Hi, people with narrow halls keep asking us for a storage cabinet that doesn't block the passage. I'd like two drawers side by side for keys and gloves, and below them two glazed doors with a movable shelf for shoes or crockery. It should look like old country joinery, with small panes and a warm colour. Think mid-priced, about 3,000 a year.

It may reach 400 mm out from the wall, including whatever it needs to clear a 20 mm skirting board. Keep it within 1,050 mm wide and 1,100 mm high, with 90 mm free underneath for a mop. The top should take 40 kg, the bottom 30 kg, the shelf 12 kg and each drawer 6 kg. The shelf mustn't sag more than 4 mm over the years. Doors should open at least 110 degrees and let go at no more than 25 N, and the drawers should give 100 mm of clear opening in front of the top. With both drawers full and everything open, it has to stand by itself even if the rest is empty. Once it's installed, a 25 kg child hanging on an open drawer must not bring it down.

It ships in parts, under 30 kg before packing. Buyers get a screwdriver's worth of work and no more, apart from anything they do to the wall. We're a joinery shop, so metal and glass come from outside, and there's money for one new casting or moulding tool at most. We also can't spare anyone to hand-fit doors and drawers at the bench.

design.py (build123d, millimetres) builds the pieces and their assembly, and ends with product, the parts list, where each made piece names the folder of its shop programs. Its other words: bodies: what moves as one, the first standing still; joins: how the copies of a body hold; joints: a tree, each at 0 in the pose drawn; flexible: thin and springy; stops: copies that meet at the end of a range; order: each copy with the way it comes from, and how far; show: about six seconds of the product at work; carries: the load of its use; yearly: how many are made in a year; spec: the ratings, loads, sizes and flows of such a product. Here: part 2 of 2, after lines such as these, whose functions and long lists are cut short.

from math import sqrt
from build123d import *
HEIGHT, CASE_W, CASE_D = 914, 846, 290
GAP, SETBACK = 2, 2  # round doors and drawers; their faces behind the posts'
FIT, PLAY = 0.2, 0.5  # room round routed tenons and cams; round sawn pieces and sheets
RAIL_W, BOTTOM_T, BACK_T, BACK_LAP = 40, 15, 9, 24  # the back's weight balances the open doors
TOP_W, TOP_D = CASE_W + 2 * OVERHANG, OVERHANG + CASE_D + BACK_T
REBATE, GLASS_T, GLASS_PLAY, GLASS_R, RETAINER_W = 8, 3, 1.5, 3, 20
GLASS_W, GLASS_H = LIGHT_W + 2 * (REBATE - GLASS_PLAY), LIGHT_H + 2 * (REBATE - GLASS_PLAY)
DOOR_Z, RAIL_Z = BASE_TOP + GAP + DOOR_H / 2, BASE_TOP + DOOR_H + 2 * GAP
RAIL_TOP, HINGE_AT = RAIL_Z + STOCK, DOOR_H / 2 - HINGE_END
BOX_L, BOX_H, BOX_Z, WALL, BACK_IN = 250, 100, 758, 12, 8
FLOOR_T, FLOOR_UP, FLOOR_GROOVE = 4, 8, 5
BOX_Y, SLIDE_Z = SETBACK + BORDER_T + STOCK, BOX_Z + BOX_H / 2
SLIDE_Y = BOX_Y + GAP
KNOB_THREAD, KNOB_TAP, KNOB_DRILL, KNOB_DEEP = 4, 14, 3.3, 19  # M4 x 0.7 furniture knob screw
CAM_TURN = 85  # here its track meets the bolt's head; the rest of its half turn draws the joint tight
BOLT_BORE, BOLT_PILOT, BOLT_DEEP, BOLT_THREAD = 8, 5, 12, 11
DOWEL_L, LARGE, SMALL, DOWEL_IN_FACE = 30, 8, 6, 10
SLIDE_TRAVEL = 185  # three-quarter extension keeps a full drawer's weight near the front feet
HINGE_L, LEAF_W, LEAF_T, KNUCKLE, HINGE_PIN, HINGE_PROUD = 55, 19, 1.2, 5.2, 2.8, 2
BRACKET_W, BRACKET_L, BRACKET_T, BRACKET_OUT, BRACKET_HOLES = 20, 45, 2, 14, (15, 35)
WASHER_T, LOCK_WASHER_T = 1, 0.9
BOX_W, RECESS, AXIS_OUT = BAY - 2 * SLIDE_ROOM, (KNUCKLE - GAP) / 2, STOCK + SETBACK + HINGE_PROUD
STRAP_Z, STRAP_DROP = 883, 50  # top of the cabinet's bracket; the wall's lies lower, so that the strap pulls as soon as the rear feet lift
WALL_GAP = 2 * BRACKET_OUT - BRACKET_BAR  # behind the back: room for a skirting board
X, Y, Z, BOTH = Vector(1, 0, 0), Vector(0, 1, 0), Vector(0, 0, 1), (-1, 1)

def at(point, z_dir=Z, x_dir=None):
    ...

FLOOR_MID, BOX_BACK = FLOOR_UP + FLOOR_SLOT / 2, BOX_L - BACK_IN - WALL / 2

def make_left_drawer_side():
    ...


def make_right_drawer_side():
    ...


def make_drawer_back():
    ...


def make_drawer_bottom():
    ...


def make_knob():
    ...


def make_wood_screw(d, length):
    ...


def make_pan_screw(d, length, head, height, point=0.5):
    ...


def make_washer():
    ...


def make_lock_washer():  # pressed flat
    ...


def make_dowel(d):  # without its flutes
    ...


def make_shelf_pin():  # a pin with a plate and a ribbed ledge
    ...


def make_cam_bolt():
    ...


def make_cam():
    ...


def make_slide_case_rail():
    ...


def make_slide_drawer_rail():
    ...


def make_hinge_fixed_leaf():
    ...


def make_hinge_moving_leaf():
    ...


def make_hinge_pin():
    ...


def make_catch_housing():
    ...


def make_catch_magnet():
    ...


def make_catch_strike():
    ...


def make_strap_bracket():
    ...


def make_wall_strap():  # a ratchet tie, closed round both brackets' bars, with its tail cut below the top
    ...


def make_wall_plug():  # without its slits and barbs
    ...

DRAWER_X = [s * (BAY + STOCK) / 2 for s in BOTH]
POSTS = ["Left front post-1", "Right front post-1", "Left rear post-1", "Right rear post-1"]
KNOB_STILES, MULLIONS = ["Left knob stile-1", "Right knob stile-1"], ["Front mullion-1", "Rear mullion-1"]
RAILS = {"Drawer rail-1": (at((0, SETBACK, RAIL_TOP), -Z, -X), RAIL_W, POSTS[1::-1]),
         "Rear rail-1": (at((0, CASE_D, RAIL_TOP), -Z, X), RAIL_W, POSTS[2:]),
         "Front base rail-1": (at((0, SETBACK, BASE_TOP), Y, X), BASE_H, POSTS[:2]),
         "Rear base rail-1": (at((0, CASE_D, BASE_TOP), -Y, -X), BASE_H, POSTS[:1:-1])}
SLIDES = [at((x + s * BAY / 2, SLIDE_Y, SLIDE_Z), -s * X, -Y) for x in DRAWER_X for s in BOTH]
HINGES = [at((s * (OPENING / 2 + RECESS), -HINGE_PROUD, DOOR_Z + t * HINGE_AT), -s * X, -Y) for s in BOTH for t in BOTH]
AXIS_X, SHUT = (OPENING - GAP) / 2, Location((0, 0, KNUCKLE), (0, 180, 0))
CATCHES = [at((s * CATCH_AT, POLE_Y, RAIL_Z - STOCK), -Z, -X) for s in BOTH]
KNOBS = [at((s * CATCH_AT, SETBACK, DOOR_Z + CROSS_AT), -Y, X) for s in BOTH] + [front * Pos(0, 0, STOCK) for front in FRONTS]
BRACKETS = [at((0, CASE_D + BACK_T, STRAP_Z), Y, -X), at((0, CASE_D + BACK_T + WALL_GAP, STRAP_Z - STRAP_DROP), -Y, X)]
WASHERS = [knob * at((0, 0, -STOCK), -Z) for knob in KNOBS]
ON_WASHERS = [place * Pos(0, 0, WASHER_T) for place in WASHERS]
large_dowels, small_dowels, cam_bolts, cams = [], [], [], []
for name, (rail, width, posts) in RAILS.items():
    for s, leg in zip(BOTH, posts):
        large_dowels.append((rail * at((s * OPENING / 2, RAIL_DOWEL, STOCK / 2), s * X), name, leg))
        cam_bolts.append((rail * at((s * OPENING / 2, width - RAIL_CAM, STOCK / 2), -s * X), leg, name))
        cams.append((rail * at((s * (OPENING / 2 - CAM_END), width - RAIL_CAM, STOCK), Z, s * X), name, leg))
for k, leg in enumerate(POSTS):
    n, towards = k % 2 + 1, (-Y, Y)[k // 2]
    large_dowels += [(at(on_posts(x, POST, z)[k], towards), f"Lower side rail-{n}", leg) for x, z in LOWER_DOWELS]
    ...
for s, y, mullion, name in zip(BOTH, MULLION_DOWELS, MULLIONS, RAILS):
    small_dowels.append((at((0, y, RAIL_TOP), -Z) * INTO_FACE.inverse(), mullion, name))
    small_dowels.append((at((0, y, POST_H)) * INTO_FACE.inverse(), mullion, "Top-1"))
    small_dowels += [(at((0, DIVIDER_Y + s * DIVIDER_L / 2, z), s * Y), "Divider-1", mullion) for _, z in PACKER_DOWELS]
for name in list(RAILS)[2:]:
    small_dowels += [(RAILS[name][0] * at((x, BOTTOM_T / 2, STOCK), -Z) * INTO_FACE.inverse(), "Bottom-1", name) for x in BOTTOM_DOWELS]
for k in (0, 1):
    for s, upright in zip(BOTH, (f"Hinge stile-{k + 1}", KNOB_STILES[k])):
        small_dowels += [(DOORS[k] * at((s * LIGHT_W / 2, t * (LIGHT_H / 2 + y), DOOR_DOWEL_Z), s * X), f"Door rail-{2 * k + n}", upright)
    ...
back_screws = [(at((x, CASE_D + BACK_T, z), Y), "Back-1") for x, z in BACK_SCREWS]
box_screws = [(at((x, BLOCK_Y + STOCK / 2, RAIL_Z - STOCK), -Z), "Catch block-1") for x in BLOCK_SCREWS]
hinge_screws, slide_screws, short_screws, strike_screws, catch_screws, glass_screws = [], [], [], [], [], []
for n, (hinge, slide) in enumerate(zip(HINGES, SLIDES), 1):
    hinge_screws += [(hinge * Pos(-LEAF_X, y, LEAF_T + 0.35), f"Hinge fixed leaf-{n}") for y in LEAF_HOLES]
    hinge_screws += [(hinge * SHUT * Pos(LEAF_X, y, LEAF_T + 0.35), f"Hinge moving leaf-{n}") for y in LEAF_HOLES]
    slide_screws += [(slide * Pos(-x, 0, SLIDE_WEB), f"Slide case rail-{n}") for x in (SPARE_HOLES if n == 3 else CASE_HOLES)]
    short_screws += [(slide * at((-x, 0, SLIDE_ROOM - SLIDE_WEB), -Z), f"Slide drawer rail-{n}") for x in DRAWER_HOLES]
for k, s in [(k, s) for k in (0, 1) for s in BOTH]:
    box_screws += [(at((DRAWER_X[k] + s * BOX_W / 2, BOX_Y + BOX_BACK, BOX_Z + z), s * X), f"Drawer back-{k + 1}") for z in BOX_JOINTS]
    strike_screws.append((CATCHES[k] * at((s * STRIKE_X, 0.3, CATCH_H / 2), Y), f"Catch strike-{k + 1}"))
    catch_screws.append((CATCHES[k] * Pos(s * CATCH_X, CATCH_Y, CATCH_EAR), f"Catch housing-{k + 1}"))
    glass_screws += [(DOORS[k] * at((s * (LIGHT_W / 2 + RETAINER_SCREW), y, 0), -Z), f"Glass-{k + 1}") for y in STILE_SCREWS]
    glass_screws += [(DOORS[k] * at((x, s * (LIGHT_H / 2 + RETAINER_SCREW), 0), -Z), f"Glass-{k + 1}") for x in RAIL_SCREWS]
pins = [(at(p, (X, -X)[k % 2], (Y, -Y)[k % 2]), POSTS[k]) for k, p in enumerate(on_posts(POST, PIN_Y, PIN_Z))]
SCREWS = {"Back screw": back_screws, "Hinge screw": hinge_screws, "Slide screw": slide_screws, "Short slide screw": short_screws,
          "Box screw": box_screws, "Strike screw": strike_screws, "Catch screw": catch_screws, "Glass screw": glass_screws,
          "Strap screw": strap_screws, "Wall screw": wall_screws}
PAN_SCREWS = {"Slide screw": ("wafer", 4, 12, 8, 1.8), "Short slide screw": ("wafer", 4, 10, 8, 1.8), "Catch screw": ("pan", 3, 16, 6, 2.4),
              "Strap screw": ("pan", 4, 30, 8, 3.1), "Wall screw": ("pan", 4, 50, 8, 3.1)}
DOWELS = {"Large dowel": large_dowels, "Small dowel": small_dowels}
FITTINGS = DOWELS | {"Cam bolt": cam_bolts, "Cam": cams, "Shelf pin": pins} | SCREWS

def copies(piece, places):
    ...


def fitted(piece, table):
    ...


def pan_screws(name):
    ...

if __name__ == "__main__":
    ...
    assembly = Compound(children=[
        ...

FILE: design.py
        *copies(make_left_drawer_side(), [at((x - BOX_W / 2, BOX_Y, BOX_Z), X, Y) for x in DRAWER_X]),  # Left drawer side

        *copies(make_right_drawer_side(), [at((x + BOX_W / 2, BOX_Y, BOX_Z), -X, -Y) for x in DRAWER_X]),  # Right drawer side
        *copies(make_drawer_back(), [at((x, BOX_Y + BOX_L - BACK_IN, BOX_Z), -Y, X) for x in DRAWER_X]),  # Drawer back
        *copies(make_drawer_bottom(), [Pos(x, BOX_Y + (BOX_BACK - WALL / 2) / 2, BOX_Z + FLOOR_UP) for x in DRAWER_X]),  # Drawer bottom
        *copies(make_knob(), KNOBS),  # Knob
        *copies(make_washer(), WASHERS),  # Washer
        *copies(make_lock_washer(), ON_WASHERS),  # Lock washer
        *copies(make_pan_screw(KNOB_THREAD, 30, 8, 3.1), [place * Pos(0, 0, LOCK_WASHER_T) for place in ON_WASHERS]),  # Knob screw
        *copies(make_hinge_fixed_leaf(), HINGES),  # Hinge fixed leaf
        *copies(make_hinge_moving_leaf(), [hinge * SHUT for hinge in HINGES]),  # Hinge moving leaf
        *copies(make_hinge_pin(), [Pos(s * AXIS_X, -HINGE_PROUD, DOOR_Z + t * HINGE_AT + HINGE_L / 2) for s in BOTH for t in BOTH]),  # Hinge pin
        *copies(make_slide_case_rail(), SLIDES),  # Slide case rail
        *copies(make_slide_drawer_rail(), SLIDES),  # Slide drawer rail
        *copies(make_catch_housing(), CATCHES),  # Catch housing
        *copies(make_catch_magnet(), CATCHES),  # Catch magnet
        *copies(make_catch_strike(), CATCHES),  # Catch strike
        *copies(make_strap_bracket(), BRACKETS),  # Strap bracket
        Location((0, CASE_D + BACK_T + WALL_GAP / 2, STRAP_Z)) * make_wall_strap(),  # Wall strap-1
        *copies(make_wall_plug(), [BRACKETS[1] * Pos(0, -y) for y in BRACKET_HOLES]),  # Wall plug
        *fitted(make_dowel(LARGE), large_dowels),  # Large dowel
        *fitted(make_dowel(SMALL), small_dowels),  # Small dowel
        *fitted(make_cam_bolt(), cam_bolts),  # Cam bolt
        *copies(make_cam(), [place * Rot(0, 0, -CAM_TURN) for place, *_ in cams]),  # Cam
        *fitted(make_shelf_pin(), pins),  # Shelf pin
        *fitted(make_wood_screw(3.5, 25), back_screws),  # Back screw
        *fitted(make_wood_screw(3.5, 20), hinge_screws),  # Hinge screw
        *pan_screws("Slide screw"),  # Slide screw
        *pan_screws("Short slide screw"),  # Short slide screw
        *fitted(make_wood_screw(3, 30), box_screws),  # Box screw
        *fitted(make_wood_screw(3, 12), strike_screws),  # Strike screw
        *pan_screws("Catch screw"),  # Catch screw
        *fitted(make_wood_screw(3, 16), glass_screws),  # Glass screw
        *pan_screws("Strap screw"),  # Strap screw
        *pan_screws("Wall screw"),  # Wall screw
    ])


def named(piece, *numbers):
    return [f"{piece}-{n}" for n in numbers]


def put(names, way, travel=40):
    return {"put": [names] if isinstance(names, str) else names, "from": [round(v, 4) for v in way], "travel": travel}


def fittings_of(*owners):
    """Name and place of each fitting that these pieces take first."""
    return [(f"{kind}-{n}", row[0]) for kind, table in FITTINGS.items() for n, row in enumerate(table, 1) if row[1] in owners]


def drive(kinds, *owners):
    """Steps that put such fittings into these pieces, each along its own axis."""
    ways = {}
    for name, place in fittings_of(*owners):
        if name.rpartition("-")[0] in kinds:
            ways.setdefault(tuple(round(v, 4) for v in Plane(place).z_dir), []).append(name)
    return [put(names, way, 35) for way, names in ways.items()]


def lock(*owners):
    """Each cam drops over its bolt's head and is turned."""
    return [put(name, Plane(place).z_dir, 20) | {"turn": {"at": list(place.position), "axis": list(Plane(place).z_dir), "angle": CAM_TURN}}
            for name, place in fittings_of(*owners) if name.startswith("Cam-")]


def dowelled(name, *more):
    return {"group": name, "steps": [{"put": [name]}, *drive(DOWELS, name), *more]}


def knob_steps(n):
    return [put(f"Knob-{n}", -Y), *[put(f"{name}-{n}", Y) for name in ("Washer", "Lock washer", "Knob screw")]]


def case_rail(n, way):
    return [put(f"Slide case rail-{n}", way), *drive(SCREWS, f"Slide case rail-{n}")]


def side_frame(k):
    n, inward, (front, rear) = k + 1, (X, -X)[k], POSTS[k::2]
    rails, leaves = [f"Lower side rail-{n}", f"Upper side rail-{n}", f"Slide packer-{n}"], named("Hinge fixed leaf", 2 * k + 1, 2 * k + 2)
    return [*map(dowelled, rails), {"group": f"side {n}", "steps": [
        {"put": [front]}, *[put("@" + rail, Y) for rail in rails], put(f"Side panel-{n}", Y, 240), put(rear, Y),
        *drive(("Cam bolt", "Shelf pin", *DOWELS), front, rear), *case_rail(3 * k + 1, inward),
        put(leaves, inward), *drive(SCREWS, *leaves)]}]


def door(k):
    n, inward, pair = k + 1, (X, -X)[k], (2 * k + 1, 2 * k + 2)
    rails, leaves = named("Door rail", *pair), named("Hinge moving leaf", *pair)
    return [*map(dowelled, rails), {"group": f"door {n}", "steps": [
        {"put": [f"Hinge stile-{n}"]}, *[put("@" + rail, inward) for rail in rails], put(KNOB_STILES[k], inward),
        put(f"Upright bar-{n}", Y), put(named("Cross bar", *range(4 * k + 1, 4 * k + 5)), Y), put(f"Glass-{n}", Y),
        put(named("Long retainer", *pair), Y), put(named("Short retainer", *pair), Y), *drive(SCREWS, f"Glass-{n}"),
        *knob_steps(n), put(f"Catch strike-{n}", Y), *drive(SCREWS, f"Catch strike-{n}"),
        put(leaves, -inward), *drive(SCREWS, *leaves)]}]


def drawer(k):
    n, pair = k + 1, (2 * k + 1, 2 * k + 2)
    sides, rails = [f"Left drawer side-{n}", f"Right drawer side-{n}"], named("Slide drawer rail", *pair)
    return [*map(dowelled, sides), {"group": f"drawer {n}", "steps": [
        {"put": [f"Drawer front-{n}"]}, put(named("Long border", *pair), -Y), put(named("Short border", *pair), -Y),
        *[put("@" + side, Y) for side in sides], put(f"Drawer bottom-{n}", Y, 260), put(f"Drawer back-{n}", Y),
        put(rails[0], -X), put(rails[1], X), *drive(SCREWS, f"Drawer back-{n}", *rails), *knob_steps(n + 2)]}]


def put_in(steps):
    """Every copy of a list of steps."""
    return [name for step in steps for name in (put_in(step["steps"]) if "steps" in step else step["put"]) if name[0] != "@"]

EDGINGS, CROWNS = ([f"{side} {strip}-1" for side in ("Front", "Left", "Right")] for strip in ("edging", "crown"))
order = [
    *side_frame(0), *side_frame(1), dowelled("Drawer rail-1", put("Catch block-1", -Z), *drive(SCREWS, "Catch block-1")),
    *map(dowelled, [*list(RAILS)[1:], "Bottom-1", "Divider-1", *MULLIONS]),
    {"group": "base", "steps": [{"put": ["@Bottom-1"]}, put("@Front base rail-1", -Y), put("@Rear base rail-1", Y)]},
    {"group": "divider", "steps": [{"put": ["@Divider-1"]}, put("@Front mullion-1", -Y), put("@Rear mullion-1", Y), *case_rail(2, -X), *case_rail(3, X)]},
    {"group": "top", "steps": [{"put": ["Top-1"]}, *map(put, EDGINGS, (-Y, -X, X)), *[put(name, -Z) for name in CROWNS], *drive(["Cam bolt"], "Top-1")]},
    {"group": "wall", "steps": [{"put": ["Strap bracket-2"]}, put(named("Wall plug", 1, 2), Y), *drive(SCREWS, "Strap bracket-2")]},
    {"group": "shelf", "steps": [{"put": ["Shelf-1"]}, put("Shelf lipping-1", -Y)]},
    *door(0), *door(1), *drawer(0), *drawer(1),
    {"put": ["@side 1"]}, put("@base", X), put("@Drawer rail-1", X), put("@Rear rail-1", X), put("@side 2", X), *lock(*RAILS),
    put("@divider", Z), put("@top", Z), *lock(*POSTS),
    *[put([f"Catch housing-{n}", f"Catch magnet-{n}"], -Z) for n in (1, 2)], *drive(SCREWS, *named("Catch housing", 1, 2)),
    put("Back-1", Y), *drive(SCREWS, "Back-1"), put("Strap bracket-1", Y), *drive(SCREWS, "Strap bracket-1"),
    put("@wall", Y), {"put": ["Wall strap-1"], "in_place": "threaded"},  # tied before anything can be pulled open
    {"put": ["@shelf"], "path": [[0, 0, 15], [0, -300, 0]]},
    *[{"put": [f"@door {n}"], "path": [[s * (GAP - FIT), 0, 0], [0, -40, 0]]} for n, s in ((1, 1), (2, -1))],
    put(named("Hinge pin", 1, 2, 3, 4), Z, HINGE_L + 5),
    put("@drawer 1", -Y, 290), put("@drawer 2", -Y, 290)]

# The dowels of the cam joints and of the mullions' ends are glued into one piece only: the buyer joins them dry.
joins = [[f"{kind}-{n}", piece, "glue"] for kind in DOWELS for n, (_, first, other) in enumerate(FITTINGS[kind], 1)
         for piece in ([first] if first in (*RAILS, *POSTS, *MULLIONS) else [first, other])]
joins += [[name, "Top-1", "glue"] for name in EDGINGS + CROWNS] + [[*pair, "glue"] for pair in zip(CROWNS, EDGINGS)]
joins += [["Shelf lipping-1", "Shelf-1", "glue"], ["Catch block-1", "Drawer rail-1", "glue"]]
joins += [["Shelf-1", pin, "rests"] for pin in named("Shelf pin", 1, 2, 3, 4)]
joins += [["Wall strap-1", name, "tie"] for name in named("Strap bracket", 1, 2)]
for k, n in ((0, 1), (1, 2)):
    pair = (2 * k + 1, 2 * k + 2)
    joins += [[f"Side panel-{n}", name, "glue"] for name in (f"Lower side rail-{n}", f"Upper side rail-{n}", f"Slide packer-{n}", *POSTS[k::2])]
    joins += [[f"Upright bar-{n}", name, "glue"] for name in named("Door rail", *pair)]
    # Screwed retainers bear on the glass; the glue is dabs of silicone round its edge, on which it stands
    joins += [[f"Glass-{n}", name, "glue"] for name in named("Door rail", *pair)]
    joins += [[f"Cross bar-{4 * k + m + 1}", name, "glue"] for m in range(4) for name in (f"Upright bar-{n}", (f"Hinge stile-{n}", KNOB_STILES[k])[m // 2])]
    joins += [[name, f"Drawer front-{n}", "glue"] for name in named("Long border", *pair) + named("Short border", *pair)]

STAIN, DOOR_SWING = "#a8692f pine", 188
PINE = ["Left front post", "Right front post", "Left rear post", "Right rear post", "Lower side rail", "Upper side rail", "Slide packer",
        "Front crown", "Left crown", "Right crown", "Drawer rail", "Rear rail", "Front base rail", "Rear base rail", "Divider", "Catch block",
        "Shelf lipping", "Hinge stile", "Left knob stile", "Right knob stile", "Door rail", "Upright bar", "Cross bar", "Long retainer",
        "Short retainer", "Drawer front", "Long border", "Short border", "Front edging", "Left edging", "Right edging",
        "Front mullion", "Rear mullion"]
PLYWOOD = ["Side panel", "Top", "Bottom", "Shelf", "Back", "Left drawer side", "Right drawer side", "Drawer back", "Drawer bottom"]
HINGE = "loose-pin butt hinge 55 x 38 x 1.2, steel, 3 screws a leaf, 9 kg a pair"
SLIDE = f"two-rail ball slide 35 x 250 x 12.7 with hold-in detent and release catch, opens {SLIDE_TRAVEL}, 20 kg a pair"
CATCH = "light magnetic catch 40 x 13 with strike plate 30 x 12, 2 kg"


def bought(name, grams, material="zinc steel", finish="zinc steel"):
    return {"bought": name, "material": material, "finish": finish, "grams": grams}


def bought_screw(kind, d, length, head, height):
    thread = {"male": True, "d": d, "pitch": -0.45 * d, "from": [0, 0, 0], "to": [0, 0, -length]}
    grams = round(0.005 * (d * d * length + head * head * height), 1)
    return bought(f"{kind}-head wood screw {d} x {length}, head {head} x {height}, cross recess", grams) | {"threads": [thread]}


IN_WALL = WALL_GAP + PAN_SCREWS["Wall screw"][2] - BRACKET_T  # from the back to the tips of the wall screws
product = {
    "name": "Entryway cabinet with two drawers and two glazed doors",
    "yearly": 3000,
    "pieces": {
        **{name: {"folder": name.lower().replace(" ", "_"), "material": wood, "finish": STAIN}
           for wood, names in (("pine", PINE), ("plywood", PLYWOOD)) for name in names},
        "Knob": {"folder": "knob", "material": "zinc", "finish": "nickel"},
        "Glass": bought(f"tempered glass {GLASS_W:g} x {GLASS_H:g} x {GLASS_T}, edges ground, corners R{GLASS_R}", 1060, "glass", "clear"),
        "Hinge fixed leaf": bought(HINGE, 12), "Hinge moving leaf": bought(HINGE, 11), "Hinge pin": bought(HINGE, 2.7),
        "Slide case rail": bought(SLIDE, 125), "Slide drawer rail": bought(SLIDE, 81),
        "Catch housing": bought(CATCH, 2.6, "abs", "brown plastic"),
        "Catch magnet": bought(CATCH, 8.1, "ferrite magnet between mild steel poles"),
        "Catch strike": bought(CATCH, 3.2, "mild steel"),
        "Cam": bought("cabinet cam fitting 15 x 13.5, board 19, for bolt 24 or 34, zinc", 8.1, "zinc", "zinc"),
        "Cam bolt": bought("cam connector bolt 34, wood thread, 5 mm hole, for 15 mm cam", 8.7)
        | {"threads": [{"male": True, "d": 6.2, "pitch": -2.2, "from": [0, 0, 0], "to": [0, 0, -BOLT_THREAD]}]},
        "Large dowel": bought("wood dowel 8 x 30, beech, fluted", 1, "beech", "beech"),
        "Small dowel": bought("wood dowel 6 x 30, beech, fluted", 0.6, "beech", "beech"),
        "Shelf pin": bought("shelf support with plate, 5 mm pin, 10 x 12, 15 kg", 4.7, "zamak", "nickel"),  # each: the four carry 60 kg
        "Wall strap": bought("releasable anti-tip tie 7.6 x 370, nylon, 540 N", 2.9, "PA6", "white plastic") | {"flexible": True},
        "Strap bracket": bought("anti-tip bracket 45 x 20 x 14, slotted for the tie, steel 2 mm", 16),
        "Wall plug": bought("wall plug 6 x 40, nylon", 0.8, "PA6", "grey plastic"),
        "Washer": bought("large or penny washer ISO7093 M4, 12 x 1, zinc steel", 0.77, "mild steel"),
        "Lock washer": bought("spring lock washer M4, DIN 127 B, 4.1 x 7.6 x 0.9", 0.19),
        "Knob screw": {"bought": "ISO7045 M4x30"}, "Back screw": {"bought": "WOOD 3.5x25"}, "Hinge screw": {"bought": "WOOD 3.5x20"},
        "Box screw": {"bought": "WOOD 3x30"}, "Strike screw": {"bought": "WOOD 3x12"}, "Glass screw": {"bought": "WOOD 3x16"},
        **{name: bought_screw(*sizes) for name, sizes in PAN_SCREWS.items()}},
    "bodies": {"case": [],
               **{f"{hand} door": put_in(door(k)) for k, hand in enumerate(("left", "right"))},
               **{f"{hand} drawer": put_in(drawer(k)) for k, hand in enumerate(("left", "right"))}},
    "joins": joins,
    "joints": [*[{"name": f"{hand} door", "type": "hinge", "on": "case", "moves": f"{hand} door", "at": [s * AXIS_X, -HINGE_PROUD, DOOR_Z],
                  "axis": [0, 0, s], "range": [0, DOOR_SWING]} for s, hand in zip(BOTH, ("left", "right"))],
               # The slides' detents hold a drawer shut and their catches end its travel; it comes out only when these are lifted
               *[{"name": f"{hand} drawer", "type": "slide", "on": "case", "moves": f"{hand} drawer", "at": [x, SLIDE_Y, SLIDE_Z],
                  "axis": [0, -1, 0], "range": [0, SLIDE_TRAVEL]} for x, hand in zip(DRAWER_X, ("left", "right"))]],
    # A door's stop at 0 is also its catch: the magnet holds it shut with 20 N at the knob
    "stops": [stop for k, hand in enumerate(("left", "right")) for stop in (
        {"joint": f"{hand} door", "at": 0, "between": [f"Catch strike-{k + 1}", f"Catch magnet-{k + 1}"]},
        {"joint": f"{hand} door", "at": DOOR_SWING, "between": [f"Hinge stile-{k + 1}", POSTS[k]]},
        {"joint": f"{hand} drawer", "at": 0, "between": [f"Slide drawer rail-{2 * k + 1}", f"Slide case rail-{2 * k + 1}"]})],
    "order": order,
    "show": [{"move": {"left door": 110, "right door": 110}, "seconds": 1.5},
             {"move": {"left door": 0, "right door": 0}, "seconds": 1.5},
             {"move": {"left drawer": SLIDE_TRAVEL}, "seconds": 1},
             {"move": {"left drawer": 0, "right drawer": SLIDE_TRAVEL}, "seconds": 1.2},
             {"move": {"right drawer": 0}, "seconds": 1}],
    # It stands by itself with these loads, doors and drawers open; the strap holds it when someone leans or climbs on them.
    "carries": [{"on": ["Top-1"], "newtons": 500}, {"on": ["Bottom-1"], "newtons": 400}, {"on": ["Shelf-1"], "newtons": 150},
                {"on": ["Drawer bottom-1"], "newtons": 70}, {"on": ["Drawer bottom-2"], "newtons": 70}],
    "spec": {"size": [TOP_W, TOP_D + IN_WALL, HEIGHT]},  # the cabinet itself is as deep as its top
}
